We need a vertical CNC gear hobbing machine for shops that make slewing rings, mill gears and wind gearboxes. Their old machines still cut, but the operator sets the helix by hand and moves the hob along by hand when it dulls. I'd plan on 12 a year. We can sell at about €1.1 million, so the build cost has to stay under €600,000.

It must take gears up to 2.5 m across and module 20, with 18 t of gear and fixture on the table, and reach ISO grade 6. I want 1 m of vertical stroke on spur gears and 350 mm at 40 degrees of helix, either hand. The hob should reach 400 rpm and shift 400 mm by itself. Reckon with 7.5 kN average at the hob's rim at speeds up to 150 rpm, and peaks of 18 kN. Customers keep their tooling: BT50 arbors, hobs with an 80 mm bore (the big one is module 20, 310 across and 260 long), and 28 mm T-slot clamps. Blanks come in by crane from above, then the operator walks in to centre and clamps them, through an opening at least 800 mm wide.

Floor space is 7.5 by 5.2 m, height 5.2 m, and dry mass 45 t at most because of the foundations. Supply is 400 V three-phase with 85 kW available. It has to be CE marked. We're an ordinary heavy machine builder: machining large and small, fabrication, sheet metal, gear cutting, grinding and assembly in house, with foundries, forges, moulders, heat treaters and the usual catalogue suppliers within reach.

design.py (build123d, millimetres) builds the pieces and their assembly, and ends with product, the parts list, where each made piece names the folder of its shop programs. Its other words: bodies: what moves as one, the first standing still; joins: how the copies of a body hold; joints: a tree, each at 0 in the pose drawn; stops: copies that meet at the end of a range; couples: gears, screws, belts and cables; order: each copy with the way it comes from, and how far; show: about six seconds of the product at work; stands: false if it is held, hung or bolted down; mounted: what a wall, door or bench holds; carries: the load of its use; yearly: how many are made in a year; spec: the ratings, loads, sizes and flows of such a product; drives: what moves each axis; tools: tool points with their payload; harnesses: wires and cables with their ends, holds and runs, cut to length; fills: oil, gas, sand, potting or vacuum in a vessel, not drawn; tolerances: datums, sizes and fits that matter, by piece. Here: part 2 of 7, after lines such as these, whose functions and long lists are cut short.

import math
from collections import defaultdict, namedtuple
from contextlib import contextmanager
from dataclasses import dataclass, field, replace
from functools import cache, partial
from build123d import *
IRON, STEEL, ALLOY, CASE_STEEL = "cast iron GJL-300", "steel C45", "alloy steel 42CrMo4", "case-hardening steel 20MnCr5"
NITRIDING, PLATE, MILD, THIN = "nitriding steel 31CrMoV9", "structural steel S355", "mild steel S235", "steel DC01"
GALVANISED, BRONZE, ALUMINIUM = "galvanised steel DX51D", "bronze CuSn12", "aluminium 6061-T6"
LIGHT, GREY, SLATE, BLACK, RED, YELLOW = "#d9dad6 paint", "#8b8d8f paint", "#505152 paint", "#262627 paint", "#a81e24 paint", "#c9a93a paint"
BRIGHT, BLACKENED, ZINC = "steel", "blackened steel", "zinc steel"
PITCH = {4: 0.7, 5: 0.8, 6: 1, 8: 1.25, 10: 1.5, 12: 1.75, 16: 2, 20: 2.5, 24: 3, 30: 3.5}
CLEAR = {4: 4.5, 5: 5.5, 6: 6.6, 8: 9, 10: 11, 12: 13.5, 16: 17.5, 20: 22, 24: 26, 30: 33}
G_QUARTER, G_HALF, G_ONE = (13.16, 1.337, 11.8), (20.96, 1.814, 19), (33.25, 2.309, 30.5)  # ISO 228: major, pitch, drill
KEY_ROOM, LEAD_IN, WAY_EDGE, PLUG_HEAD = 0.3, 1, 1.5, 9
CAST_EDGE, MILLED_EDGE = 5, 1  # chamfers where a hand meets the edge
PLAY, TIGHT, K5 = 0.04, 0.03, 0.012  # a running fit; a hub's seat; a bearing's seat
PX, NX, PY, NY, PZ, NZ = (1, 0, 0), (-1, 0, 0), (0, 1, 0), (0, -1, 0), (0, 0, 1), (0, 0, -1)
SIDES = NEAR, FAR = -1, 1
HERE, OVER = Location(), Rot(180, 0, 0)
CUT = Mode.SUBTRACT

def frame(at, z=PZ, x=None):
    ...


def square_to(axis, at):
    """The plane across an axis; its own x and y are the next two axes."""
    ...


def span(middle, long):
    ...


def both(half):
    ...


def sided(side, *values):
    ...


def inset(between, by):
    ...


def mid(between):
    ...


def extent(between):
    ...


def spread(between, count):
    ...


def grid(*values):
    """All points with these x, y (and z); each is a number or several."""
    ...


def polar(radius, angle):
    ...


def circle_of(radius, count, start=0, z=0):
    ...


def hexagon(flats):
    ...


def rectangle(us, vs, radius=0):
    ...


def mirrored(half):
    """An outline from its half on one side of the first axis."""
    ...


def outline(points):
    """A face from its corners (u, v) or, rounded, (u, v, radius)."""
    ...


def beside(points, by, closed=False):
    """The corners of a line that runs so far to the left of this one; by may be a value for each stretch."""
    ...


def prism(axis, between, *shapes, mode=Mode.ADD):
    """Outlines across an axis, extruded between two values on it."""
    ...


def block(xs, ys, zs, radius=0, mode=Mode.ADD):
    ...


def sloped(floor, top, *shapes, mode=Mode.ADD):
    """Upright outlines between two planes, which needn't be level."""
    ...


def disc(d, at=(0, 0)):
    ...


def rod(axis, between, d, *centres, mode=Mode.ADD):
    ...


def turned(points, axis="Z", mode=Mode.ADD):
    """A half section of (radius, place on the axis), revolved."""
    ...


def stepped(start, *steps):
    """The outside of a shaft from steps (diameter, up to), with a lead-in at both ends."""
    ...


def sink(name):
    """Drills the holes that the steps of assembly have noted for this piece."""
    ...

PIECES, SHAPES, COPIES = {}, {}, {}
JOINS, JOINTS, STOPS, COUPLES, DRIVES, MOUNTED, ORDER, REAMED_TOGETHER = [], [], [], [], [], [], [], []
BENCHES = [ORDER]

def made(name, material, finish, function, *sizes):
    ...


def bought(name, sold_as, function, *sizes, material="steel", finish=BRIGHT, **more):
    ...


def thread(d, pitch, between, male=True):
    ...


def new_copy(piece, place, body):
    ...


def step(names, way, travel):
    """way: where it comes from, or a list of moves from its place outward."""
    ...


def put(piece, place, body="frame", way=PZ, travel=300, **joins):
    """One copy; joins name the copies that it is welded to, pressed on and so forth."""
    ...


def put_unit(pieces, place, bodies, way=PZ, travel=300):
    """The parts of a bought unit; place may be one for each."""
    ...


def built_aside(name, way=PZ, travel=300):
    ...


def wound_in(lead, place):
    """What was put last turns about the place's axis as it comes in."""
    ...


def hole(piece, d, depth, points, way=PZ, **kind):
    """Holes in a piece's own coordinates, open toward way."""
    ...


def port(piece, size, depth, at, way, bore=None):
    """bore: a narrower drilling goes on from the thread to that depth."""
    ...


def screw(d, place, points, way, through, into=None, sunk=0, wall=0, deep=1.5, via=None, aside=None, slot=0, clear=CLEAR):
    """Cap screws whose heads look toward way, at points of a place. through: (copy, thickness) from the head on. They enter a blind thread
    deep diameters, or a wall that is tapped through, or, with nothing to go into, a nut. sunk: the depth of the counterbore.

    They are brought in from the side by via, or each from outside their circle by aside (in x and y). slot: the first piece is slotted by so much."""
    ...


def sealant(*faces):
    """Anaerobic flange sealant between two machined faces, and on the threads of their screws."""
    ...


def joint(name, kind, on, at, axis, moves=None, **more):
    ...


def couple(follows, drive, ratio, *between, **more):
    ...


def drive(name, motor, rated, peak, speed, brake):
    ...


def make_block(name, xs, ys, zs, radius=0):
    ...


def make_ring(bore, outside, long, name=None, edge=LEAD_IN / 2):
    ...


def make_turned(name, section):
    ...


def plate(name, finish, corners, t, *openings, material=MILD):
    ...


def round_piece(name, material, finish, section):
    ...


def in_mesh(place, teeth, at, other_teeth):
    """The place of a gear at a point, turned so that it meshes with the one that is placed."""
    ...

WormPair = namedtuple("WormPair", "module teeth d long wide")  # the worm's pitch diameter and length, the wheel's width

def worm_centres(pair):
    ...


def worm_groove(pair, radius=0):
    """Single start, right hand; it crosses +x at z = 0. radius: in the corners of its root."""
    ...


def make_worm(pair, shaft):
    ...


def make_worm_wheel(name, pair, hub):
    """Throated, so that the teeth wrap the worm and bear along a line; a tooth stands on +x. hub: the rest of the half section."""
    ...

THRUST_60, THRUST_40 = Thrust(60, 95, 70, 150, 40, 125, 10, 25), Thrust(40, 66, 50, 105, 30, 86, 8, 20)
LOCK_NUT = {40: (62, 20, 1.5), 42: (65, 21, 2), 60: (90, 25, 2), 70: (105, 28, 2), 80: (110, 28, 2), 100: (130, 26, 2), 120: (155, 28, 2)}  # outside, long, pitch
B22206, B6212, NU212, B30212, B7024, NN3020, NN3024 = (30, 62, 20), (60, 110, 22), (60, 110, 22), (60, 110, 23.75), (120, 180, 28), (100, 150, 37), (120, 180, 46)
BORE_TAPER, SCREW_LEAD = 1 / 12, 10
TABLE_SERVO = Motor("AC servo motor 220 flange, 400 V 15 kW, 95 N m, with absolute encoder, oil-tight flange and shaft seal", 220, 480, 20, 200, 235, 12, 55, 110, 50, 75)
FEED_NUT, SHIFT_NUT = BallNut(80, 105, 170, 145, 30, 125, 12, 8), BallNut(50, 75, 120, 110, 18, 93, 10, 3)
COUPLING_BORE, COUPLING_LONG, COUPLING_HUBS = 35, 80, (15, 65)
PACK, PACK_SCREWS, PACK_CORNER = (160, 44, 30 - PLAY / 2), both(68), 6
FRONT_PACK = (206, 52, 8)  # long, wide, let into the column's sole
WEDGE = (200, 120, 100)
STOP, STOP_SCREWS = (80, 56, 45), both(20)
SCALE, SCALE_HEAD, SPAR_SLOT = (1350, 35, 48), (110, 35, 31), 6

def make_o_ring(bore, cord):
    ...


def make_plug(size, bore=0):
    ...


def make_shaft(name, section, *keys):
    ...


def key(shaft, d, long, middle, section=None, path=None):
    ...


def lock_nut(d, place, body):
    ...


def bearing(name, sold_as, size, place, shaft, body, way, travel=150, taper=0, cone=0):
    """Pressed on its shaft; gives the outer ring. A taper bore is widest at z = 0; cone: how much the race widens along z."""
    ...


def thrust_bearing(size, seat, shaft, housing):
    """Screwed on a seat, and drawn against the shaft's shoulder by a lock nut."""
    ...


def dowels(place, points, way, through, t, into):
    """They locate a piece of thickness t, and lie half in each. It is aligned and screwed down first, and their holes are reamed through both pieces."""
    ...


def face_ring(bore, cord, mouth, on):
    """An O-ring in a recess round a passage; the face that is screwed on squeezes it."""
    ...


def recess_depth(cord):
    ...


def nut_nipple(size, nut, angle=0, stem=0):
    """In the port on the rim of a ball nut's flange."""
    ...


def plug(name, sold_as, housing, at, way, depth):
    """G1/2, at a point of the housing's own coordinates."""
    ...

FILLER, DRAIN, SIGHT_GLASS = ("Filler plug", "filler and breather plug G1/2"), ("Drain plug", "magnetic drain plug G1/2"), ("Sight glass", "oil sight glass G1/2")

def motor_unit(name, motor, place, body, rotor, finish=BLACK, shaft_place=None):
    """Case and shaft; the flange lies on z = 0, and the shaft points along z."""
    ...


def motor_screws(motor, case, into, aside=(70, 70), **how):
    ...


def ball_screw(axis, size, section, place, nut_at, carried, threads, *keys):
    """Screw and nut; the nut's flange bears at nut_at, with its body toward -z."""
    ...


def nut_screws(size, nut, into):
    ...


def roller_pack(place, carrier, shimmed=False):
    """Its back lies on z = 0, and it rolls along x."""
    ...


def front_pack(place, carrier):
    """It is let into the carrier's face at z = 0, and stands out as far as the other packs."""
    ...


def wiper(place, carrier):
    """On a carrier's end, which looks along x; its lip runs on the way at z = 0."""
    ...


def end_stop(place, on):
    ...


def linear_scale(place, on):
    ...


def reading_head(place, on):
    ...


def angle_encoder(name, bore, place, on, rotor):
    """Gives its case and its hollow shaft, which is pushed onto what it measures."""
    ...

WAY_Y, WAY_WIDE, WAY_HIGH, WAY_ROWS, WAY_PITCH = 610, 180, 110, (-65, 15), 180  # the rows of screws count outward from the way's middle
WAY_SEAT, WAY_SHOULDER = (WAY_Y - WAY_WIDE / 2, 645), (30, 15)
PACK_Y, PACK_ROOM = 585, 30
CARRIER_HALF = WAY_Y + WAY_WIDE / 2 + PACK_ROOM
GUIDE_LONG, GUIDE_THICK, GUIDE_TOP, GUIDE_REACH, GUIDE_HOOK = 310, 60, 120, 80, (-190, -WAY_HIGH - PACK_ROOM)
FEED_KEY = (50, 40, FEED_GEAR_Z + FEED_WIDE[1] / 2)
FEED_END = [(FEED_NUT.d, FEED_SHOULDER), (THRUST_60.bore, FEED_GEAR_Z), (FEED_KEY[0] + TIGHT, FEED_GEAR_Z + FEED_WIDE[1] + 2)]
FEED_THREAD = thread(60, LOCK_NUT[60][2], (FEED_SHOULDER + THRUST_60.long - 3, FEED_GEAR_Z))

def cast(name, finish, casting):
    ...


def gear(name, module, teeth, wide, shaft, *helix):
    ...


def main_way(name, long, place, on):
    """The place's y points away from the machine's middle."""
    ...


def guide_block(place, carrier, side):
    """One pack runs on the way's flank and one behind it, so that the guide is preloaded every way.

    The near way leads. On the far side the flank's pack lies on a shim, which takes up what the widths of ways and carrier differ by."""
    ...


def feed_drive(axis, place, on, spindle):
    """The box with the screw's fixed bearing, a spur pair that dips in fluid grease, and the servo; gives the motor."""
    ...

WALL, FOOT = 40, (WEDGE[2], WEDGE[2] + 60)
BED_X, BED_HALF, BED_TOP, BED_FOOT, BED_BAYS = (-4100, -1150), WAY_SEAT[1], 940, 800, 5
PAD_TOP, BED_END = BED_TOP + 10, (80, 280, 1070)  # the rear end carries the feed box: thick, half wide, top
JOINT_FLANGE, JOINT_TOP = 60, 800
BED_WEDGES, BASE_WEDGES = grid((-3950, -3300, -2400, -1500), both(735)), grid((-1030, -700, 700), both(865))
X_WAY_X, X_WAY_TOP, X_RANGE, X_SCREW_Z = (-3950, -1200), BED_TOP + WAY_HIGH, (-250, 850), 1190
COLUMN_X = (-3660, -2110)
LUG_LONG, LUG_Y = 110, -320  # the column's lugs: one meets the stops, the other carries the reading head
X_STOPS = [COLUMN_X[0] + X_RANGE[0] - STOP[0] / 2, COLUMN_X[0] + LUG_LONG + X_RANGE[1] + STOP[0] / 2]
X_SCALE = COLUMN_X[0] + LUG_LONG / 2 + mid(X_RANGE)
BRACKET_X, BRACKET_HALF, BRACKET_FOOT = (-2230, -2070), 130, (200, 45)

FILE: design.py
TABLE_R, TABLE_Z, TABLE_BORES, TABLE_SKIRT, T_SLOTS = 925, (1000, 1200), (320, 400), (630, 690), 12
TABLE_BEARING, BEARING_SEAT, RACE, RACE_SCREWS, PILOT = (950, 1200), 868, 545, (505, 575), 15
INDEX, INDEX_Z = WormPair(10, 144, 140, 180, 90), (555, 825)
INDEX_X = worm_centres(INDEX)
BASE_X, BASE_HALF, BASE_FOOT, BASE_TOP, BASE_FLAT = (BED_X[1], 850), 800, 930, 960, 640
WHEEL_ROOM, OIL_FLOOR, TOWER, NECK_X = 760, 480, (490, 540), -700
DRUM_R, UPSTAND_TOP = 795, 1005  # the rim of the oil bath stands up inside the table's drip edge, which overlaps it by 35
GUTTER, GUTTER_WALL, GUTTER_RIM, GUTTER_PASSAGE = [(-1090, 300), (-520, 1030), (1030, 1030, 450)], 20, 445, 160  # half its plan
SPOUT_X, SPOUT_Y = (-620, -200), 1200
GUTTER_FLOOR = Plane((0, 0, 375), z_dir=(-0.6, 1, 32))  # it falls 1 in 27 toward the spout, round both sides of the drum
CHUTE, CHUTE_FLOOR = [(-1070, -605), (-400, -605), (-400, 700), (-700, 700), (-1070, 250)], Plane((0, 0, 820), z_dir=(0, 1, 8))  # across the neck, 1 in 8
HOUSING_X, HOUSING_HALF, HOUSING_Z, HOUSING_EAR = (BASE_FLAT, 940), 480, (420, BASE_TOP), (30, 585)
DAM_X, DAM_HIGH, KERB_END = (-2400, -2370), 50, -800  # cutting oil and chips run forward between the ways, and down the chute to the spout


def bed_casting():
    bays = spread(inset(BED_X, WALL / 2), BED_BAYS + 1)
    room = [(FOOT[0], BED_HALF - WALL), (BED_TOP - 90, BED_HALF - WALL), (BED_TOP - 90, WAY_SEAT[0] - 20), (BED_TOP - WALL - 20, WAY_SEAT[0] - 60)]
    with BuildPart() as bed:
        block(BED_X, both(BED_HALF), (FOOT[0], BED_TOP))
        block(BED_X, both(BED_FOOT), FOOT)
        block((BED_X[1] - JOINT_FLANGE, BED_X[1]), both(BED_FOOT), (FOOT[0], JOINT_TOP))
        block((BED_X[0], BED_X[0] + BED_END[0]), both(BED_END[1]), (BED_TOP, BED_END[2]))
        prism("Z", (BED_TOP, BED_TOP + WAY_SHOULDER[1]), *[rectangle(BED_X, sided(side, WAY_SEAT[0] - WAY_SHOULDER[0], WAY_SEAT[0])) for side in SIDES])
        block(DAM_X, both(WAY_SEAT[0]), (BED_TOP, BED_TOP + DAM_HIGH))
        prism("Z", (BED_TOP, PAD_TOP), rectangle(BRACKET_X, both(BRACKET_FOOT[0])), rectangle(span(X_SCALE, SCALE[0]), span(-LUG_Y, 50)),
              *[rectangle(span(x, STOP[0]), span(LUG_Y, STOP[1])) for x in X_STOPS])
        for bay in zip(bays, bays[1:]):
            prism("X", inset(bay, WALL / 2), [p[::-1] for p in mirrored(room)], mode=CUT)
        block(BED_X, span(0, 30), (FOOT[1], BED_TOP - WALL))
        block((BED_X[0], BED_X[0] + BED_END[0]), both(BED_END[1]), (BED_TOP - 100, BED_TOP))
        rod("Y", both(BED_HALF), 120, *[(mid(bay), 620) for bay in (bays[:2], bays[-2:])], mode=CUT)  # for lifting bars
        sole, flanks = bed.faces().sort_by(Axis.Z)[0], bed.faces().filter_by(lambda face: abs(face.center().Y) > BED_FOOT - 1)
        chamfer([*sole.edges(), *flanks.edges().filter_by_position(Axis.Z, mid(FOOT), BED_TOP)], CAST_EDGE)
    return bed.part


def gutter_plan(inward=0):
    corners = mirrored(GUTTER)
    ring = [(*at, *[radius - inward for radius in corner[2:]]) for at, corner in zip(beside(corners, -inward, closed=True), corners)]
    return (outline(ring) + outline(rectangle(inset(SPOUT_X, inward), (BASE_HALF, SPOUT_Y)))).face()


def table_base_casting():
    drum, end, level = 2 * (WHEEL_ROOM + WALL), BASE_X[0] + JOINT_FLANGE + 20, partial(square_to, "Z")
    corner = [(BASE_X[0] + WALL, 265), (BASE_X[0] + WALL + 280, BED_HALF - WALL), (BASE_X[0] + WALL, BED_HALF - WALL)]  # of the neck, beside the chute
    with BuildPart() as base:
        sloped(level(FOOT[0]), GUTTER_FLOOR, rectangle(BASE_X, both(BASE_HALF)))
        block(BASE_X, both(BASE_FOOT), FOOT)
        sloped(GUTTER_FLOOR.offset(-GUTTER_WALL), level(GUTTER_RIM), gutter_plan())
        block((BASE_X[0], NECK_X + 300), both(BED_HALF), (FOOT[1], BED_TOP))
        prism("Z", (BED_TOP, BASE_TOP), *[rectangle((BASE_X[0], KERB_END), sided(side, WAY_SEAT[0] - WAY_SHOULDER[0], WAY_SEAT[0])) for side in SIDES])
        block((BASE_X[0], end), both(BED_FOOT), (FOOT[0], JOINT_TOP))
        sloped(GUTTER_FLOOR, GUTTER_FLOOR.offset(GUTTER_PASSAGE), gutter_plan(GUTTER_WALL), mode=CUT)
        sloped(CHUTE_FLOOR, level(UPSTAND_TOP), CHUTE, mode=CUT)
        rod("Z", (FOOT[1], UPSTAND_TOP), 2 * DRUM_R)
        block((BASE_FLAT - 60, BASE_FLAT), both(HOUSING_EAR[1]), (FOOT[1], BASE_TOP))
        block((BASE_FLAT, drum / 2), both(HOUSING_EAR[1]), (HOUSING_Z[0] - 3, UPSTAND_TOP), mode=CUT)
        rod("Z", (OIL_FLOOR, UPSTAND_TOP), 2 * WHEEL_ROOM, mode=CUT)
        sloped(level(0), GUTTER_FLOOR.offset(-WALL), rectangle((end, BASE_X[1] - WALL), both(BASE_HALF - WALL)), mode=CUT)
        sloped(level(GUTTER_RIM), CHUTE_FLOOR.offset(-WALL), outline(rectangle((BASE_X[0] + WALL, NECK_X + 100), both(BED_HALF - WALL))) - disc(2 * DRUM_R), mode=CUT)
        sloped(GUTTER_FLOOR.offset(GUTTER_PASSAGE), level(BED_TOP - WALL), corner, mode=CUT)
        prism("Z", (FOOT[0], OIL_FLOOR - WALL), disc(2 * WHEEL_ROOM - 20) - outline(rectangle((BASE_FLAT - 60, drum), both(drum))), mode=CUT)
        prism("Z", (FOOT[1], OIL_FLOOR - WALL), *[rectangle(span(x, 30), both(math.sqrt(WHEEL_ROOM ** 2 - x * x))) for x in both(300)])
        sloped(level(FOOT[1]), GUTTER_FLOOR.offset(-WALL), *[rectangle(span(x, 30), both(BASE_HALF)) for x in (*both(300), *both(700))])
        sloped(level(FOOT[1]), GUTTER_FLOOR.offset(-WALL), *[rectangle(BASE_X, span(y, 30)) for y in both(250)])
        turned([(TOWER[0], FOOT[1]), (TOWER[1], FOOT[1]), (TOWER[1], BEARING_SEAT), (TABLE_BEARING[0] / 2 - PLAY, BEARING_SEAT),
                (TABLE_BEARING[0] / 2 - PLAY, BEARING_SEAT + PILOT), (30, BEARING_SEAT + PILOT), (30, BEARING_SEAT - 25), (TOWER[0] - 50, BEARING_SEAT - 25), (TOWER[0], BEARING_SEAT - 90)])
        rod("Z", (BEARING_SEAT - 25, BEARING_SEAT + PILOT), 100, (0, 250), mode=CUT)
        rod("Z", (OIL_FLOOR - WALL, OIL_FLOOR), 560, mode=CUT)
    return base.part


def t_slot():
    """DIN 650, size 28, as (across, z)."""
    top = TABLE_Z[1]
    return [p[::-1] for p in mirrored([(top + 1, 14), (top - 30, 14), (top - 30, 23.5), (top - 50.5, 23.5)])]


COVER_Z = TABLE_Z[1] - 80
TABLE_FACE = [(TABLE_BORES[0] / 2, TABLE_Z[0] + 40), (TABLE_BORES[0] / 2, COVER_Z), (TABLE_BORES[1] / 2, COVER_Z), (TABLE_BORES[1] / 2, TABLE_Z[1]),
              (TABLE_R, TABLE_Z[1]), (TABLE_R, BASE_TOP + 10)]
SKIRT_Z = INDEX_Z[1] + INDEX.wide / 2
TABLE_SEATS = [(TABLE_SKIRT[1], TABLE_Z[0] - 20), (TABLE_SKIRT[1], SKIRT_Z), (TABLE_SKIRT[0] - PLAY, SKIRT_Z), (TABLE_SKIRT[0] - PLAY, SKIRT_Z - PILOT),
               (TABLE_BEARING[1] / 2 + 10, SKIRT_Z - PILOT), (TABLE_BEARING[1] / 2 + 10, TABLE_Z[0] - PILOT), (TABLE_BEARING[1] / 2 + PLAY, TABLE_Z[0] - PILOT),
               (TABLE_BEARING[1] / 2 + PLAY, TABLE_Z[0]), (RACE + 2, TABLE_Z[0])]


def table_casting():
    """Its rim hangs over the base as a drip edge."""
    with BuildPart() as table:
        turned([*TABLE_FACE, (TABLE_R - 35, BASE_TOP + 10), (TABLE_R - 60, TABLE_Z[0] + 40), (TABLE_SKIRT[1] + 30, TABLE_Z[0] + 40), *TABLE_SEATS, (RACE - 20, TABLE_Z[0] + 40)])
    return table.part


def make_table():
    with BuildPart() as table:
        add(table_casting())
        for k in range(T_SLOTS // 2):
            extrude(Rot(0, 0, 360 * k / T_SLOTS) * (square_to("X", 0) * outline(t_slot())), TABLE_R + 1, both=True, mode=CUT)
        sink("Table")
    return table.part


def screw_bracket_casting():
    with BuildPart() as bracket:
        top = X_SCREW_Z + BRACKET_HALF
        prism("X", BRACKET_X, [(-BRACKET_HALF, PAD_TOP), (BRACKET_HALF, PAD_TOP), (BRACKET_HALF, top, 100), (-BRACKET_HALF, top, 100)])
        block(BRACKET_X, both(BRACKET_FOOT[0]), (PAD_TOP, PAD_TOP + BRACKET_FOOT[1]))
    return bracket.part


def on_wedges(name, casting, places, way):
    piece = bought("Levelling wedge", "levelling wedge 200 x 120, 100 kN, anchored", make_block, "Levelling wedge", span(0, WEDGE[0]), span(0, WEDGE[1]), (0, WEDGE[2]), 10, finish=SLATE, grams=14000)
    wedges = step([new_copy(piece, Pos(*at), "frame") for at in places], PZ, 300)
    MOUNTED.extend(wedges)
    body = put(cast(name, GREY, casting), HERE, way=way)
    for wedge, at in zip(wedges, places):
        screw(24, HERE, [(*at, FOOT[1])], PZ, [(body, extent(FOOT))], wedge)
    return body


BED = on_wedges("Bed", bed_casting, BED_WEDGES, PZ)
BASE = on_wedges("Table base", table_base_casting, BASE_WEDGES, PZ)
screw(30, HERE, grid(BED_X[1] - JOINT_FLANGE, both(725), (300, 500, 700)), NX, [(BED, JOINT_FLANGE)], BASE, deep=1.3)
for side in SIDES:
    main_way("X way", extent(X_WAY_X), frame((mid(X_WAY_X), side * WAY_Y, BED_TOP), PZ, (side, 0, 0)), BED)
X_END_STOPS = [end_stop(Pos(x, LUG_Y, PAD_TOP), BED) for x in X_STOPS]
linear_scale(Pos(X_SCALE, -LUG_Y, PAD_TOP), BED)
BRACKET = put(cast("Screw bracket", YELLOW, screw_bracket_casting), HERE)
screw(20, HERE, grid(inset(BRACKET_X, 35), both(BRACKET_FOOT[0] - 30), PAD_TOP + BRACKET_FOOT[1]), PZ, [(BRACKET, BRACKET_FOOT[1])], BED, sunk=5)

# ======================================================================== table and its twin worm drive (C)
TABLE_MODULE, TABLE_TEETH, TABLE_GEAR_Y = 3, (30, 60), (410, 460)
WORM_ROOM, GEAR_ROOM_Y, ROLLER_Y = 240, 385, 270
CARTRIDGE_D, CARTRIDGE_Y, THRUST_SEAT_Y = (205, 180), (-HOUSING_HALF, -420, -340), -390
HOUSING_COVER, HOUSING_LID, HOUSING_LID_X = 24, 39, (BASE_FLAT + HOUSING_EAR[0] + 6, HOUSING_X[1])  # the motor's threads end inside the lid
SPIGOT_RING = (3, 4)  # the O-ring round the motor's spigot: its cord, and the width of its recess
PRELOAD_BAR, REDUCER = 10, (40, 110)  # on the piston's step this gives 7.6 kN, or 5.4 kN m between the wheels
WORM_KEY, WORM_GEAR_KEY = (80, 140, 0), (55, 45, mid(TABLE_GEAR_Y))
WORM_SHOULDER = THRUST_SEAT_Y + (THRUST_60.long - THRUST_60.thick) / 2
WORM_THREADS = {60: (WORM_SHOULDER - THRUST_60.long - 28, WORM_SHOULDER - THRUST_60.long + 3), 80: (-INDEX.long / 2 - 35, -INDEX.long / 2 + 3)}
INDEX_SHAFT = stepped(WORM_THREADS[60][0], (60, WORM_THREADS[60][1]), (60 + K5, WORM_SHOULDER), (76, WORM_THREADS[80][0]), (80, WORM_THREADS[80][1]),
                      (WORM_KEY[0] + TIGHT, INDEX.long / 2), (100, WORM_ROOM - 10), (78, ROLLER_Y), (NU212[0] + K5, TABLE_GEAR_Y[0]), (WORM_GEAR_KEY[0] + TIGHT, TABLE_GEAR_Y[1] + 4))
PISTON_RINGS, RING_CORD, RING_GROOVE, PISTON_FLOAT = (-450, -365), 5, (6.6, 4), 4  # the groove: wide, deep
STEM_D, COVER_T = 40, 25


def worm_housing_casting():
    with BuildPart() as housing:
        block(HOUSING_X, both(HOUSING_HALF), HOUSING_Z)
        block((BASE_FLAT, BASE_FLAT + HOUSING_EAR[0]), both(HOUSING_EAR[1]), HOUSING_Z)
        prism("Z", (BASE_TOP, UPSTAND_TOP), (disc(2 * DRUM_R) & outline(rectangle(HOUSING_X, both(HOUSING_HALF)))).face())
        rod("Z", (OIL_FLOOR, UPSTAND_TOP), 2 * WHEEL_ROOM, mode=CUT)
        prism("X", (BASE_FLAT, HOUSING_X[1] - WALL), rectangle(both(WORM_ROOM), inset(HOUSING_Z, 36), 20), mode=CUT)
        prism("Y", (GEAR_ROOM_Y, HOUSING_HALF), rectangle(inset(INDEX_Z, -102), span(INDEX_X, 204), 100), mode=CUT)
    return housing.part


def cartridge_section(piston):
    """The upper worm's cartridge is clamped. The lower one floats, and oil behind its step pulls that worm against the other flanks."""
    (large, small), (start, shoulder, end) = ((d - PLAY) / 2 for d in CARTRIDGE_D), CARTRIDGE_Y
    start, shoulder = (start + PISTON_FLOAT, shoulder - PISTON_FLOAT) if piston else (start, shoulder)
    grooves = [[(r, a), (r - RING_GROOVE[1], a), (r - RING_GROOVE[1], b), (r, b)] * piston for r, (a, b) in zip((large, small), (span(y, RING_GROOVE[0]) for y in PISTON_RINGS))]
    return [(THRUST_60.outside / 2, start), (large - 1, start), (large, start + 1), *grooves[0], (large, shoulder), (small, shoulder), *grooves[1], (small, end - 2), (small - 2, end),
            (THRUST_60.hub / 2 + 3.5, end), (THRUST_60.hub / 2 + 2.5, end - 1), (THRUST_60.hub / 2 + 2.5, THRUST_SEAT_Y), (THRUST_60.outside / 2, THRUST_SEAT_Y)]


def make_reducing_valve():
    """Its setting screw and its gauge stand out to the two sides."""
    square, long = REDUCER
    with BuildPart() as valve:
        add(make_plug(G_QUARTER))
        block(span(0, square), span(0, square), (PLUG_HEAD, long), 3)
        for ys, d in (((0, 50), 27), ((50, 75), 10), ((-35, 0), 14), ((-63, -35), 63)):
            rod("Y", ys, d, (long / 2, 0))
        rod("Z", (-12, long), 5, mode=CUT)
    return valve.part


def mount_worm_housing():
    housing, ear, y = put(cast("Worm housing", GREY, worm_housing_casting), HERE, way=[(20, 0, 0), (0, 0, 700)]), BASE_FLAT + HOUSING_EAR[0], HOUSING_EAR[1] - 32
    sealant(housing, BASE)
    screw(20, HERE, grid(ear, both(y), (*inset(HOUSING_Z, 50), INDEX_Z[0])), PX, [(housing, HOUSING_EAR[0])], BASE, sunk=3)  # clear of the motor's flange
    dowels(HERE, grid(ear, both(y), mid(HOUSING_Z)), PX, housing, HOUSING_EAR[0], BASE)
    for kind, z in ((DRAIN, HOUSING_Z[0] + 50), (SIGHT_GLASS, INDEX_Z[1] - 20), (FILLER, HOUSING_Z[1] - 60)):
        plug(*kind, housing, (HOUSING_X[1], 0, z), PX, WALL + 2)
    return housing


def build_table():
    sold_as, (bore, outside) = "axial-radial roller bearing for rotary tables 950 x 1200 x 132", (d / 2 for d in TABLE_BEARING)
    web = span(mid((BEARING_SEAT, TABLE_Z[0])), 40)
    track = lambda gap: [(RACE + gap, web[0] + gap), (RACE - 20 + gap, web[0] + gap), (RACE - 20 + gap, web[1] - gap), (RACE + gap, web[1] - gap)]
    top = TABLE_Z[0] - 6
    inner = bought("Table bearing inner ring", sold_as, make_turned, "Table bearing inner ring", [(bore, BEARING_SEAT), (RACE, BEARING_SEAT), *track(0), (RACE, top), (bore, top)])
    outer = bought("Table bearing outer ring", sold_as, make_turned, "Table bearing outer ring",
                   [(outside, BEARING_SEAT + 20), (RACE + PLAY, BEARING_SEAT + 20), *track(PLAY), (RACE + PLAY, TABLE_Z[0]), (outside, TABLE_Z[0])])
    rings = put_unit([inner, outer], HERE, ["frame", "table"])
    screw(16, HERE, circle_of(RACE_SCREWS[0], 12, 15, top), PZ, [(rings[0], top - BEARING_SEAT)], BASE, sunk=17)
    encoder = angle_encoder("Table encoder", STEM_D, Pos(0, 0, BEARING_SEAT + PILOT), BASE, "table")
    wheel = made("Index wheel", BRONZE, "bronze", make_worm_wheel, "Index wheel", INDEX, [(TABLE_SKIRT[0], z) for z in span(0, INDEX.wide)[::-1]])
    gap, bolts = (INDEX_Z[0] + INDEX.wide / 2, INDEX_Z[1] - INDEX.wide / 2), mid(TABLE_SKIRT)
    spigot = [(TABLE_SKIRT[0] - PLAY, gap[1]), (TABLE_SKIRT[0] - PLAY, gap[1] + PILOT), (TABLE_SKIRT[0] - 20, gap[1] + PILOT)]
    section = [(TABLE_SKIRT[1], gap[0]), (TABLE_SKIRT[1], gap[1]), *spigot, *[(r, sum(gap) - z) for r, z in spigot[::-1]]]
    with built_aside("table", PZ, 700):
        table = put(made("Table", IRON, BRIGHT, make_table), HERE, "table")
        upper = put(wheel, Pos(0, 0, INDEX_Z[1]), "table", NZ)
        spacer = put(round_piece("Wheel spacer", IRON, BRIGHT, section), HERE, "table", NZ)
        screw(16, HERE, circle_of(bolts, 12, 10, gap[0]), NZ, [(spacer, extent(gap)), (upper, INDEX.wide)], table, sunk=17)
        lower = put(wheel, Pos(0, 0, INDEX_Z[0]) * Rot(0, 0, 15), "table", NZ)
        screw(16, HERE, circle_of(bolts, 12, 25, gap[0] - INDEX.wide), NZ, [(lower, INDEX.wide)], spacer)
    screw(16, HERE, circle_of(RACE_SCREWS[1], 12, 15, TABLE_Z[1]), PZ, [(table, extent(TABLE_Z))], rings[1], sunk=24)
    cover = round_piece("Centre cover", STEEL, BRIGHT, rectangle((STEM_D / 2, TABLE_BORES[1] / 2 - PLAY), (0, COVER_T)))
    stem = round_piece("Encoder stem", STEEL, BRIGHT, stepped(BEARING_SEAT + PILOT + 3 - COVER_Z, (STEM_D, -170), (50, 0), (STEM_D + TIGHT, COVER_T)))
    with built_aside("centre cover"):
        cover = put(cover, Pos(0, 0, COVER_Z), "table")
        put(stem, Pos(0, 0, COVER_Z), "table", NZ, 50, press=[cover, encoder[1]])
    sealant(cover, table)
    screw(10, Pos(0, 0, COVER_Z), circle_of(sum(TABLE_BORES) / 4, 3, 45, COVER_T), PZ, [(cover, COVER_T)], table)
    joint("c axis", "hinge", "frame", (0, 0, TABLE_Z[0]), PZ, "table")
    return table, (lower, upper), encoder[0]


def build_index_worm(body, z, housing, piston):
    """It is wound into mesh along its axis."""
    place = frame((INDEX_X, 0, z), PY, NX)
    at = lambda y: place * Pos(0, 0, y)
    with built_aside(body, [(0, -300, 0), (0, -700, 0)]):
        shaft = put(made("Index worm shaft", ALLOY, BRIGHT, make_shaft, None, INDEX_SHAFT, WORM_KEY, WORM_GEAR_KEY), place, body)
        key(shaft, *WORM_KEY)
        worm = put(made("Index worm", NITRIDING, BRIGHT, make_worm, INDEX, WORM_KEY[0]), place, body, NY, 600, press=shaft)
        lock_nut(80, at(-INDEX.long / 2) * OVER, body)
        JOINS.append([bearing("Bearing NU212", "cylindrical roller bearing NU212, 60 x 110 x 22", NU212, at(ROLLER_Y), shaft, "frame", PY, 250), housing, "press"])
        put(made("Worm spacer", STEEL, BRIGHT, make_ring, NU212[0] + 0.1, 76, TABLE_GEAR_Y[0] - ROLLER_Y - NU212[2]), at(ROLLER_Y + NU212[2]), body, PY)
        key(shaft, *WORM_GEAR_KEY)
        cartridge = put(round_piece("Preload piston" if piston else "Bearing carrier", STEEL, BRIGHT, cartridge_section(piston)), place, way=NY)
        thrust_bearing(THRUST_60, at(THRUST_SEAT_Y) * OVER, shaft, cartridge)
        for d, y in list(zip(CARTRIDGE_D, PISTON_RINGS)) * piston:
            bore = d - 2 * RING_GROOVE[1]
            ring = bought(f"O-ring {bore}", f"ORING {bore}x{RING_CORD}", make_o_ring, bore, RING_CORD, material="rubber NBR", finish="black rubber")
            BENCHES[-1].append({"put": [new_copy(ring, at(y), "frame")], "in_place": "opened"})
    wound_in(math.pi * INDEX.module, place)
    wheel = put(gear("Table gear", TABLE_MODULE, TABLE_TEETH[1], extent(TABLE_GEAR_Y), WORM_GEAR_KEY[0]), at(TABLE_GEAR_Y[0]), body, PY, 150, press=shaft)
    joint(body, "hinge", "frame", place.position, PY)
    for d, to in ((CARTRIDGE_D[0], CARTRIDGE_Y[1]), (CARTRIDGE_D[1], -WORM_ROOM + 5), (NU212[1], ROLLER_Y + NU212[2]), (NU212[1] - 12, GEAR_ROOM_Y + 5)):
        hole("Worm housing", d, to + HOUSING_HALF, [(INDEX_X, -HOUSING_HALF, z)], NY, fit=True)
    return worm, wheel


def build_table_drive(housing, wheels):
    lid_outline = rectangle(HOUSING_Z, HOUSING_LID_X)
    corners = lambda y: [*grid(inset(HOUSING_LID_X, 22), y, inset(HOUSING_Z, 22)), (HOUSING_X[1] - 22, y, mid(INDEX_Z))]
    bodies, face, back = ("preload worm", "main worm"), HOUSING_HALF + HOUSING_LID, -HOUSING_HALF - HOUSING_COVER
    worms, gears = zip(*[build_index_worm(body, z, housing, body == bodies[0]) for body, z in zip(bodies, INDEX_Z)])
    cover = put(plate("Worm cover", GREY, lid_outline, HOUSING_COVER, material=PLATE), square_to("Y", back).location, way=[(0, -10, 0), (20, 0, 0), (0, -150, 0), (0, 0, 800)])
    sealant(cover, housing)
    screw(12, HERE, corners(back), NY, [(cover, HOUSING_COVER)], housing, deep=1.25, via=(200, -200, 50))
    lid = put(plate("Worm housing lid", GREY, lid_outline, HOUSING_LID, material=PLATE), square_to("Y", HOUSING_HALF).location, way=[(0, 10, 0), (20, 0, 0), (0, 150, 0), (0, 0, 800)])
    sealant(lid, housing)
    screw(12, HERE, corners(face), PY, [(lid, HOUSING_LID)], housing, via=(200, 200, 50))
    dowels(HERE, grid(HOUSING_X[1] - 22, face, inset(HOUSING_Z, 70)), PY, lid, HOUSING_LID, housing)
    register, (cord, recess) = [(mid(INDEX_Z), INDEX_X, HOUSING_LID)], SPIGOT_RING
    hole("Worm housing lid", TABLE_SERVO.spigot, HOUSING_LID, register, through=True, fit=True)
    hole("Worm housing lid", TABLE_SERVO.spigot + 2 * recess, recess_depth(cord), register, fit=True)
    flange = frame((INDEX_X, face, mid(INDEX_Z)), NY)
    face_ring(TABLE_SERVO.spigot, cord, flange * OVER, lid)
    meshed = in_mesh(COPIES[gears[1]].place, TABLE_TEETH[1], flange.position, TABLE_TEETH[0]) * OVER
    with built_aside("table motor", PY, 150):
        motor = motor_unit("Table motor", TABLE_SERVO, flange, "frame", "table motor", shaft_place=meshed)
        pinion = put(gear("Table pinion", TABLE_MODULE, TABLE_TEETH[0], extent(TABLE_GEAR_Y) + 6, TABLE_SERVO.shaft),
                     meshed * Pos(0, 0, face - TABLE_GEAR_Y[1] - 3), "table motor", NY, 100, press=motor[1])
    motor_screws(TABLE_SERVO, motor[0], lid, (0, 100))
    inlet = frame((HOUSING_X[1], CARTRIDGE_Y[1] - PISTON_FLOAT, INDEX_Z[0]), PX)
    port("Worm housing", G_QUARTER, HOUSING_X[1] - INDEX_X - CARTRIDGE_D[0] / 2 + 3, inlet.position, PX)
    sold_as = f"in-line pressure reducing and relieving valve G1/4 with gauge, 210 bar in, 3 to 16 bar out, set and locked at {PRELOAD_BAR} bar"
    valve = put(bought("Reducing valve", sold_as, make_reducing_valve, finish=ZINC, threads=[thread(*G_QUARTER[:2], (0, -12))]), inlet, way=PX, travel=30)
    joint("table motor", "hinge", "frame", flange.position, PY)
    for body, worm, wheel in zip(bodies, worms, wheels):
        couple(body, "c axis", -INDEX.teeth, worm, wheel)
    couple("table motor", bodies[1], -TABLE_TEETH[1] / TABLE_TEETH[0], pinion, gears[1])
    drive("c axis", motor, 15000, 30000, 31, False)
    return motor, valve


WORM_HOUSING = mount_worm_housing()
TABLE, INDEX_WHEELS, TABLE_ENCODER = build_table()
TABLE_MOTOR, PRELOAD_VALVE = build_table_drive(WORM_HOUSING, INDEX_WHEELS)

# ======================================================================== column (X)
COLUMN_HALF, COLUMN_Z, COLUMN_CHAMFER = 700, (X_WAY_TOP + PACK_ROOM, 3735), (-2280, -2200)
SHOES, SHOE_HIGH = (COLUMN_X[0] + 180, COLUMN_CHAMFER[0] - 160), 110
FRONT_PACK_X = COLUMN_X[1] - 115  # under the Z ways, ahead of the centre of mass of column, slide and head
RECESS_X, RECESS_HALF, COLUMN_LID = -2380, 420, 90  # the channel between the ways holds the balance cylinder
TUNNEL_HALF, TUNNEL_TOP = 240, 1400  # it passes over the screw bracket
STOREYS = (TUNNEL_TOP + WALL, 1960, 2480, 3040, COLUMN_Z[1] - 30)
NICHE_X, NICHE_Z, NICHE_DEEP, NICHE_WALL = (-2890, -2580), (2550, 2920), 200, 30
NICHE_HOLE, COLUMN_INLET, OIL_LINK_Z = (2640, -2770), (2250, -3150), 1490  # z and x of the holes for cables and hoses
SIDE_HOLES = {100: grid(3330, (-3260, -2575)), 70: [(2165, -2575)]}  # for lifting bars, as (z, x)
Z_WAY_Z, Z_WAY_FACE, Z_RANGE, Z_SCREW_X = (1290, COLUMN_Z[1] - 5), COLUMN_X[1] + WAY_HIGH, (-900, 300), -2010
HOB_X, HOB_Z = -1290, 2800

HEAD = Pos(0, 0, HOB_Z)  # the slides and the head count z from the hob's axis
SLIDE_X, SLIDE_HALF_HIGH = (Z_WAY_FACE + PACK_ROOM, -1835), 580
SLIDE_BACK, SLIDE_BACK_HALF, NUT_RIB = COLUMN_X[1] + SCALE[2] + SCALE_HEAD[2] + 1, 480, (-2095, 110, 400)
BALANCE_AT, BALANCE_BODY, BALANCE_ROD, BALANCE_FLANGE = (-2260, 345), (125, 2720, 4150), 56, (170, 35)
ARM_X, ARM_Z, ARM_ROOT, ARM_WIDE = RECESS_X + 12, (-570, -450), (60, -330), 80
Z_STOPS = [HOB_Z + ARM_Z[0] + Z_RANGE[0] - STOP[0] / 2, HOB_Z + ARM_Z[1] + Z_RANGE[1] + STOP[0] / 2]
Z_SCALE_Y = 455


def column_casting():
    plan = mirrored([(COLUMN_X[0], COLUMN_HALF, 20), (COLUMN_CHAMFER[0], COLUMN_HALF), (COLUMN_CHAMFER[1], WAY_SEAT[1]), (COLUMN_X[1], WAY_SEAT[1])])
    inner, behind = COLUMN_HALF - WALL, COLUMN_X[0] + WALL
    room = [(behind, 15), (RECESS_X - WALL - 10, 15), (RECESS_X - WALL - 10, RECESS_HALF + WALL), (COLUMN_X[1] - 70, RECESS_HALF + WALL),
            (COLUMN_X[1] - 70, WAY_SEAT[1] - 50), (COLUMN_CHAMFER[1] - 10, WAY_SEAT[1] - 50), (COLUMN_CHAMFER[0] - 20, inner), (behind, inner)]
    with BuildPart() as column:
        prism("Z", COLUMN_Z, plan)
        prism("Z", (COLUMN_Z[0], COLUMN_Z[0] + SHOE_HIGH), *[rectangle(span(x, GUIDE_LONG), both(CARRIER_HALF)) for x in SHOES])
        prism("Z", COLUMN_Z, *[rectangle((COLUMN_X[1], COLUMN_X[1] + WAY_SHOULDER[1]), sided(side, WAY_SEAT[0] - WAY_SHOULDER[0], WAY_SEAT[0])) for side in SIDES])
        for y, low in ((LUG_Y, PAD_TOP + 12), (-LUG_Y, PAD_TOP + SCALE[2] + SCALE_HEAD[2] + 1)):
            block((COLUMN_X[0], COLUMN_X[0] + LUG_LONG), span(y, 90), (low, COLUMN_Z[0]))
        block((RECESS_X, COLUMN_X[1]), both(RECESS_HALF), (COLUMN_Z[0], COLUMN_Z[1] - COLUMN_LID), mode=CUT)
        prism("X", (COLUMN_X[0] + FEED_NUT.long, RECESS_X), [(-TUNNEL_HALF, COLUMN_Z[0]), (TUNNEL_HALF, COLUMN_Z[0]), (TUNNEL_HALF, TUNNEL_TOP, 60), (-TUNNEL_HALF, TUNNEL_TOP, 60)], mode=CUT)
        for floor, ceiling in zip(STOREYS, STOREYS[1:]):
            prism("Z", (floor, ceiling - WALL), room, [(x, -y) for x, y in room], mode=CUT)
        prism("Z", (COLUMN_Z[0] + SHOE_HIGH, TUNNEL_TOP), *[rectangle((behind, RECESS_X - WALL - 10), sided(side, TUNNEL_HALF + WALL, inner)) for side in SIDES], mode=CUT)
        rod("Z", (COLUMN_Z[0] + SHOE_HIGH, COLUMN_Z[1]), 300, *grid(-3200, both(450)), mode=CUT)  # core holes
        block(inset(NICHE_X, -NICHE_WALL), (-COLUMN_HALF, NICHE_DEEP + NICHE_WALL - COLUMN_HALF), inset(NICHE_Z, -NICHE_WALL))
        prism("Y", (-COLUMN_HALF, NICHE_DEEP - COLUMN_HALF), rectangle(NICHE_Z, NICHE_X, 22), mode=CUT)
        rod("Y", (NICHE_DEEP - COLUMN_HALF, COLUMN_HALF), 70, NICHE_HOLE, mode=CUT)
        rod("Y", (inner, COLUMN_HALF), 110, COLUMN_INLET, mode=CUT)
        rod("Y", both(COLUMN_HALF), 70, (OIL_LINK_Z, mid(SHOES)), mode=CUT)
        for d, places in SIDE_HOLES.items():
            rod("Y", both(COLUMN_HALF), d, *places, mode=CUT)
    return column.part


def front_pack_seats():
    return [rectangle(span(FRONT_PACK_X, FRONT_PACK[0] + 1), span(y, FRONT_PACK[1] + 1), PACK_CORNER + 0.5) for y in both(PACK_Y)]


def make_column():
    with BuildPart() as column:
        add(column_casting())
        prism("Z", (COLUMN_Z[0], COLUMN_Z[0] + FRONT_PACK[2]), *front_pack_seats(), mode=CUT)
        sink("Column")
    return column.part


def build_column():
    with built_aside("column", PZ, 600):
        column = put(made("Column", IRON, LIGHT, make_column), HERE, "column")
        for y in both(PACK_Y):
            roller_pack(frame((SHOES[0], y, COLUMN_Z[0]), NZ), column)
            front_pack(frame((FRONT_PACK_X, y, COLUMN_Z[0]), NZ), column)
        head = reading_head(frame((COLUMN_X[0] + LUG_LONG / 2, -LUG_Y, PAD_TOP + SCALE[2] + SCALE_HEAD[2] + 1), NZ), column)
    for side in SIDES:
        for x in SHOES:
            guide_block(frame((x, side * CARRIER_HALF, X_WAY_TOP), PZ, (side, 0, 0)), column, side)
        for end, x in zip(SIDES, COLUMN_X):
            wiper(frame((x, side * (WAY_Y - 5), X_WAY_TOP), PZ, (end, 0, 0)), column)
    place = frame((BED_X[0], 0, X_SCREW_Z), NX, PZ)
    tail = BED_X[0] - BRACKET_X[1] + 40
    end = tail - B6212[2] - 28
    spindle, nut = ball_screw("X", FEED_NUT, stepped(end, (B6212[0], tail), *FEED_END), place, BED_X[0] - COLUMN_X[0], "column",
                              [FEED_THREAD, thread(60, LOCK_NUT[60][2], (end, tail - B6212[2] + 3))], FEED_KEY)
    nut_screws(FEED_NUT, nut, column)
    nut_nipple(FEED_NUT, nut)
    hole("Column", FEED_NUT.body, FEED_NUT.long, [(COLUMN_X[0], 0, X_SCREW_Z)], NX, through=True, fit=True)
    JOINS.append([bearing("Bearing 6212", "BEARING 6212", B6212, place * Pos(0, 0, tail) * OVER, spindle, "frame", PX), BRACKET, "press"])
    lock_nut(60, place * Pos(0, 0, tail - B6212[2]) * OVER, "x screw")
    hole("Screw bracket", B6212[1], 42, [(BRACKET_X[1], 0, X_SCREW_Z)], PX, fit=True)
    hole("Screw bracket", FEED_NUT.d + 16, extent(BRACKET_X), [(BRACKET_X[1], 0, X_SCREW_Z)], PX, through=True)
    joint("x axis", "slide", "frame", (COLUMN_X[1], 0, X_WAY_TOP), PX, "column", range=X_RANGE)
    STOPS.extend({"joint": "x axis", "at": at, "between": [column, stop]} for at, stop in zip(X_RANGE, X_END_STOPS))
    couple("x screw", "x axis", 360 / SCREW_LEAD, spindle, nut, unit=True)
    return column, head, feed_drive("x", place, BED, spindle)


COLUMN, X_HEAD, X_MOTOR = build_column()

# ======================================================================== axial slide (Z)
SWIVEL, SWIVEL_X = WormPair(8, 116, 88, 140, 60), -1902
SWIVEL_Y = worm_centres(SWIVEL)
TRUNNION_R, SWIVEL_HUB, SWIVEL_ROOM = 400, 450, (486, -1935)
WHEEL_RECESS = [(TRUNNION_R - PLAY, SLIDE_X[1]), (TRUNNION_R - PLAY, SWIVEL_ROOM[1]), SWIVEL_ROOM, (SWIVEL_ROOM[0], SLIDE_X[1])]
CLAMP_R, CLAMP, CLAMP_BOLT, CLAMP_HEAD, SLOT_LIP = 330, (220, 140), (30, 45), (70, 18), 22  # four clamps of 160 kN hold 25 kN m by the disc's face alone
CLAMPS = [polar(CLAMP_R, angle) for angle in (55, 125, 235, 305)]
CLAMP_SCREWS, CLAMP_INLET, CLAMP_TURN, CLAMP_RING, CLAMP_SOCKET = both(95), 70, 40, (10, 2.5), (17, 10)  # its oil comes in beside a screw, through an O-ring
CLAMP_PORT = Vector(CLAMPS[0]) - Vector(polar(CLAMP_INLET, CLAMP_TURN))  # as (y, z)
CLAMP_THREAD, CENTRE_HOLE = (-CLAMP_BOLT[1], 20), 7
SWIVEL_TAIL, SCREW_CHANNEL = -160, Z_SCREW_X + FEED_NUT.d / 2 + 6


def axial_slide_casting():
    with BuildPart() as slide:
        block(SLIDE_X, both(CARRIER_HALF), both(SLIDE_HALF_HIGH))
        block((SLIDE_BACK, SLIDE_X[0]), both(SLIDE_BACK_HALF), both(SLIDE_HALF_HIGH))
        block((SLIDE_BACK, SCREW_CHANNEL), both(55), (-SLIDE_HALF_HIGH, NUT_RIB[2]), mode=CUT)
        block((NUT_RIB[0], SLIDE_BACK), both(NUT_RIB[1]), (NUT_RIB[2], SLIDE_HALF_HIGH))
        turned(WHEEL_RECESS, "X", CUT)
        rod("X", (SLIDE_X[1] - 70, SLIDE_X[1]), 2 * CLAMP_R - 140, mode=CUT)
    return slide.part


def balance_arm_outline():
    """As (z, x)."""
    heel = SLIDE_BACK - ARM_ROOT[0]
    return [(ARM_Z[0], SLIDE_BACK), (ARM_Z[0], ARM_X), (ARM_Z[1], ARM_X), (ARM_Z[1], heel - 80), (ARM_ROOT[1], heel), (ARM_ROOT[1], SLIDE_BACK)]


def make_balance_cylinder():
    d, low, top = BALANCE_BODY
    with BuildPart() as cylinder:
        rod("Z", (low, top), d)
        block(span(0, BALANCE_FLANGE[0]), span(0, BALANCE_FLANGE[0]), (COLUMN_Z[1], COLUMN_Z[1] + BALANCE_FLANGE[1]), 10)
        rod("Z", (low, top - 40), BALANCE_ROD + 0.1, mode=CUT)
        sink("Balance cylinder")
    return cylinder.part


def build_axial_slide():
    for side in SIDES:
        main_way("Z way", extent(Z_WAY_Z), frame((COLUMN_X[1], side * WAY_Y, mid(Z_WAY_Z)), PX, (0, 0, -side)), COLUMN)
    stops = [end_stop(frame((RECESS_X, BALANCE_AT[1], z), PX, PZ), COLUMN) for z in Z_STOPS]
    linear_scale(frame((COLUMN_X[1], Z_SCALE_Y, HOB_Z + mid(Z_RANGE)), PX, PZ), COLUMN)
    with built_aside("axial slide", PX, 600):
        slide = put(cast("Axial slide", BLACK, axial_slide_casting), HEAD, "slide")
        for y, z in grid(both(PACK_Y), both(SLIDE_HALF_HIGH - GUIDE_LONG / 2)):
            roller_pack(HEAD * frame((SLIDE_X[0], y, z), NX, PZ), slide)
        head = reading_head(HEAD * frame((SLIDE_BACK, Z_SCALE_Y, 0), NX, PZ), slide)
        d, deep = CLAMP_BOLT[0], CLAMP_BOLT[1] + 12
        bought("Swivel clamp", "spring clamping cylinder 160 kN, released by oil at 100 bar", make_turned, "Swivel clamp",
               [(d / 2, 0), (CLAMP[0] / 2, 0), (CLAMP[0] / 2, CLAMP[1]), (0, CLAMP[1]), (0, deep), (d / 2, deep)], finish=BLACKENED, grams=35000, threads=[thread(d, PITCH[d], (0, deep), False)])
        hole("Swivel clamp", 6, 30, [(CLAMP_INLET, 0, 0)], NZ)
        clamps = []
        for y, z in CLAMPS:
            place = HEAD * frame((SLIDE_BACK, y, z), NX, (0, *map(math.copysign, polar(1, CLAMP_TURN), (-y, -z))))
            face_ring(*CLAMP_RING, place * Pos(CLAMP_INLET, 0), slide)
            clamps.append(put("Swivel clamp", place, "slide", NX))
            screw(10, place, grid(CLAMP_SCREWS, 0, CLAMP[1]), PZ, [(clamps[-1], CLAMP[1])], slide, sunk=11)
        arm = put(plate("Balance arm", BLACK, balance_arm_outline(), ARM_WIDE, material=PLATE), HEAD * square_to("Y", BALANCE_AT[1] - ARM_WIDE / 2).location, "slide", NX)
        screw(24, HEAD, grid(SLIDE_X[1], BALANCE_AT[1], (ARM_Z[0] + 30, ARM_Z[0] + 80, ARM_Z[0] + 170)), PX, [(slide, SLIDE_X[1] - SLIDE_BACK)], arm, sunk=31)
    hole("Axial slide", CLEAR[CLAMP_BOLT[0]], SLIDE_X[1] - SLIDE_BACK, [(SLIDE_X[1], *at) for at in CLAMPS], PX, through=True)
    hole("Balance arm", 44, extent(ARM_Z), [(ARM_Z[0], BALANCE_AT[0], ARM_WIDE / 2)], NX, through=True)
    guides = [guide_block(HEAD * frame((Z_WAY_FACE, side * CARRIER_HALF, z), PX, (0, 0, -side)), slide, side) for side, z in grid(SIDES, both(SLIDE_HALF_HIGH - GUIDE_LONG / 2))]
    for side in SIDES:
        wiper(HEAD * frame((Z_WAY_FACE, side * WAY_Y, -SLIDE_HALF_HIGH), PX, NZ), slide)
    place = Pos(Z_SCREW_X, 0, COLUMN_Z[1])
    nut_at = HOB_Z + SLIDE_HALF_HIGH - COLUMN_Z[1]
    spindle, nut = ball_screw("Z", FEED_NUT, stepped(nut_at + Z_RANGE[0] - FEED_NUT.long - 40, *FEED_END), place, nut_at, "slide", [FEED_THREAD], FEED_KEY)
    nut_screws(FEED_NUT, nut, slide)
    nut_nipple(FEED_NUT, nut, -60)
    hole("Axial slide", FEED_NUT.body, SLIDE_HALF_HIGH - NUT_RIB[2], [(Z_SCREW_X, 0, SLIDE_HALF_HIGH)], fit=True)
    joint("z axis", "slide", "column", (Z_WAY_FACE, 0, HOB_Z), PZ, "slide", range=Z_RANGE)
    STOPS.extend({"joint": "z axis", "at": at, "between": [arm, stop]} for at, stop in zip(Z_RANGE, stops))
    couple("z screw", "z axis", -360 / SCREW_LEAD, spindle, nut, unit=True)
    sold_as, under = "hydraulic balance cylinder 100/56 x 1250, 160 bar, with burst valve", HOB_Z + ARM_Z[0]
    cylinder = bought("Balance cylinder", sold_as, make_balance_cylinder, finish=BLACK, grams=70000)
    ram = bought("Balance rod", sold_as, make_turned, None, stepped(under - 30, (42, HOB_Z + ARM_Z[1]), (BALANCE_ROD, BALANCE_BODY[2] - Z_RANGE[1] - 65)),
                 finish="chrome", threads=[thread(42, 2, (under - 30, under + 20))])
    cylinder, _ = put_unit([cylinder, ram], Pos(*BALANCE_AT), ["column", "slide"], PZ, 1600)
    screw(16, Pos(*BALANCE_AT), grid(both(64), both(64), COLUMN_Z[1] + BALANCE_FLANGE[1]), PZ, [(cylinder, BALANCE_FLANGE[1])], COLUMN)
    lock_nut(42, Pos(*BALANCE_AT, under) * OVER, "slide")
    hole("Column", BALANCE_BODY[0] + 5, COLUMN_LID, [(*BALANCE_AT, COLUMN_Z[1])], through=True)
    return slide, guides, head, clamps, cylinder, feed_drive("z", place, COLUMN, spindle)


SLIDE, Z_GUIDES, Z_HEAD, SWIVEL_CLAMPS, BALANCE, Z_MOTOR = build_axial_slide()

# ======================================================================== swivel (A) and shift drive (Y)
DISC_R, DISC_X = 530, (SLIDE_X[1] + PLAY, -1780)
BODY_Y, BODY_HALF, CHANNEL_HALF = (-870, 1180), 210, 75
BODY_RELIEF = (-1806, 640)  # x and y: the far arm swings past the swivel motor
Y_WAY_X, Y_WAY_Z, Y_WAY, Y_RANGE, Y_SCREW_X = -1730, 195, (extent(BODY_Y), 100, 50), (-20, 430), -1712
Y_SHOULDER = (Y_WAY_Z - Y_WAY[1] / 2 - 5, Y_WAY_Z - Y_WAY[1] / 2)
SHIFT_X = (Y_WAY_X + Y_WAY[2] + PLAY / 2, -1510)
STOOL_HIGH, STOOL_FLOOR, STOOL_END, STOOL_EAR = 190, 42, 132, 135
STOOL_SHOULDER = STOOL_FLOOR + (THRUST_40.thick - THRUST_40.long) / 2
STOOL_THREAD = (STOOL_SHOULDER + THRUST_40.long - 3, STOOL_SHOULDER + THRUST_40.long + THRUST_40.nut + 2)
KEY_HOLES = [STOOL_THREAD[1] + 1 + z for z in COUPLING_HUBS]
SHIFT_STOOL_Y, NUT_BRACKET_Y = 150, (-545, -450)
Y_STOPS = [NUT_BRACKET_Y[0] + Y_RANGE[0] - STOP[0] / 2, NUT_BRACKET_Y[1] + Y_RANGE[1] + STOP[0] / 2]
LEDGE_Z, WING_T, END_PLATE_T = 108, 30, 10
# The controller's limits of Z for a swivel angle, straight between these points. They keep the head clear of hood, X ways and deck at any X and Y.
Z_LIMITS = {-45: (-315, 110), -30: (-620, 240), -15: (Z_RANGE[0], 240), 0: Z_RANGE, 15: (Z_RANGE[0], 100), 30: (-830, -50), 45: (-690, -315)}
SWIVEL_Z = mid((Z_LIMITS[-45][0], Z_LIMITS[45][1]))  # at this height the head is swivelled; it passes from end to end
SWIVEL_CORE, SWIVEL_ROOT_R = 66, 3  # the worm is cut on its shaft, which is just under its root on both sides
SWIVEL_THREAD = tuple(SLIDE_HALF_HIGH + z for z in STOOL_THREAD)
SWIVEL_SHAFT = stepped(SWIVEL_TAIL, (B22206[0] + K5, SWIVEL_TAIL + LEAD_IN + B22206[2]), (37, SWIVEL_TAIL + 26), (56, SWIVEL_TAIL + 55), (SWIVEL_CORE, -SWIVEL.long / 2),
                       (SWIVEL.d + 2 * SWIVEL.module, SWIVEL.long / 2), (SWIVEL_CORE, SLIDE_HALF_HIGH + STOOL_SHOULDER), (40 + K5, SWIVEL_THREAD[0]), (40, SWIVEL_THREAD[1]),
                       (COUPLING_BORE, SLIDE_HALF_HIGH + STOOL_END))


def make_swivel_worm_shaft():
    with BuildPart() as shaft:
        turned(SWIVEL_SHAFT)
        worm_groove(SWIVEL, SWIVEL_ROOT_R)
    return shaft.part


def clamp_slot():
    """The circular T-slot in the disc's back, as (radius, x)."""
    lip, neck = DISC_X[0] + SLOT_LIP, CLAMP_BOLT[0] / 2 + 2
    return [(CLAMP_R + r, x) for x, r in mirrored([(DISC_X[0] - 1, neck), (lip, neck), (lip, CLAMP_HEAD[0] / 2 + 2), (lip + CLAMP_HEAD[1] + 2, CLAMP_HEAD[0] / 2 + 2)])]


def clamp_bolt_section():
    lip = DISC_X[0] + SLOT_LIP + PLAY - SLIDE_BACK
    return stepped(-CLAMP_BOLT[1], (CLAMP_BOLT[0], lip), (CLAMP_HEAD[0], lip + CLAMP_HEAD[1]))


def make_clamp_bolt():
    """A key reaches its socket through the disc. It is set while the clamp is released, and its thread is locked with adhesive."""
    section, (flats, deep) = clamp_bolt_section(), CLAMP_SOCKET
    with BuildPart() as bolt:
        turned(section)
        prism("Z", (section[-1][1] - deep, section[-1][1]), hexagon(flats), mode=CUT)
        turned([section[0], (CENTRE_HOLE * math.tan(math.radians(30)), section[0][1]), (0, section[0][1] + CENTRE_HOLE)], mode=CUT)
    return bolt.part


def swivel_body_casting():
    with BuildPart() as body:
        rod("X", DISC_X, 2 * DISC_R)
        block((DISC_X[0] + 8, Y_WAY_X), BODY_Y, both(BODY_HALF))
        block((DISC_X[1], Y_WAY_X), BODY_Y, both(CHANNEL_HALF), mode=CUT)
        block((DISC_X[0], BODY_RELIEF[0]), (BODY_RELIEF[1], BODY_Y[1]), both(BODY_HALF), mode=CUT)
    return body.part


def make_swivel_body():
    with BuildPart() as body:
        add(swivel_body_casting())
        turned(clamp_slot(), "X", CUT)
        sink("Swivel body")
    return body.part
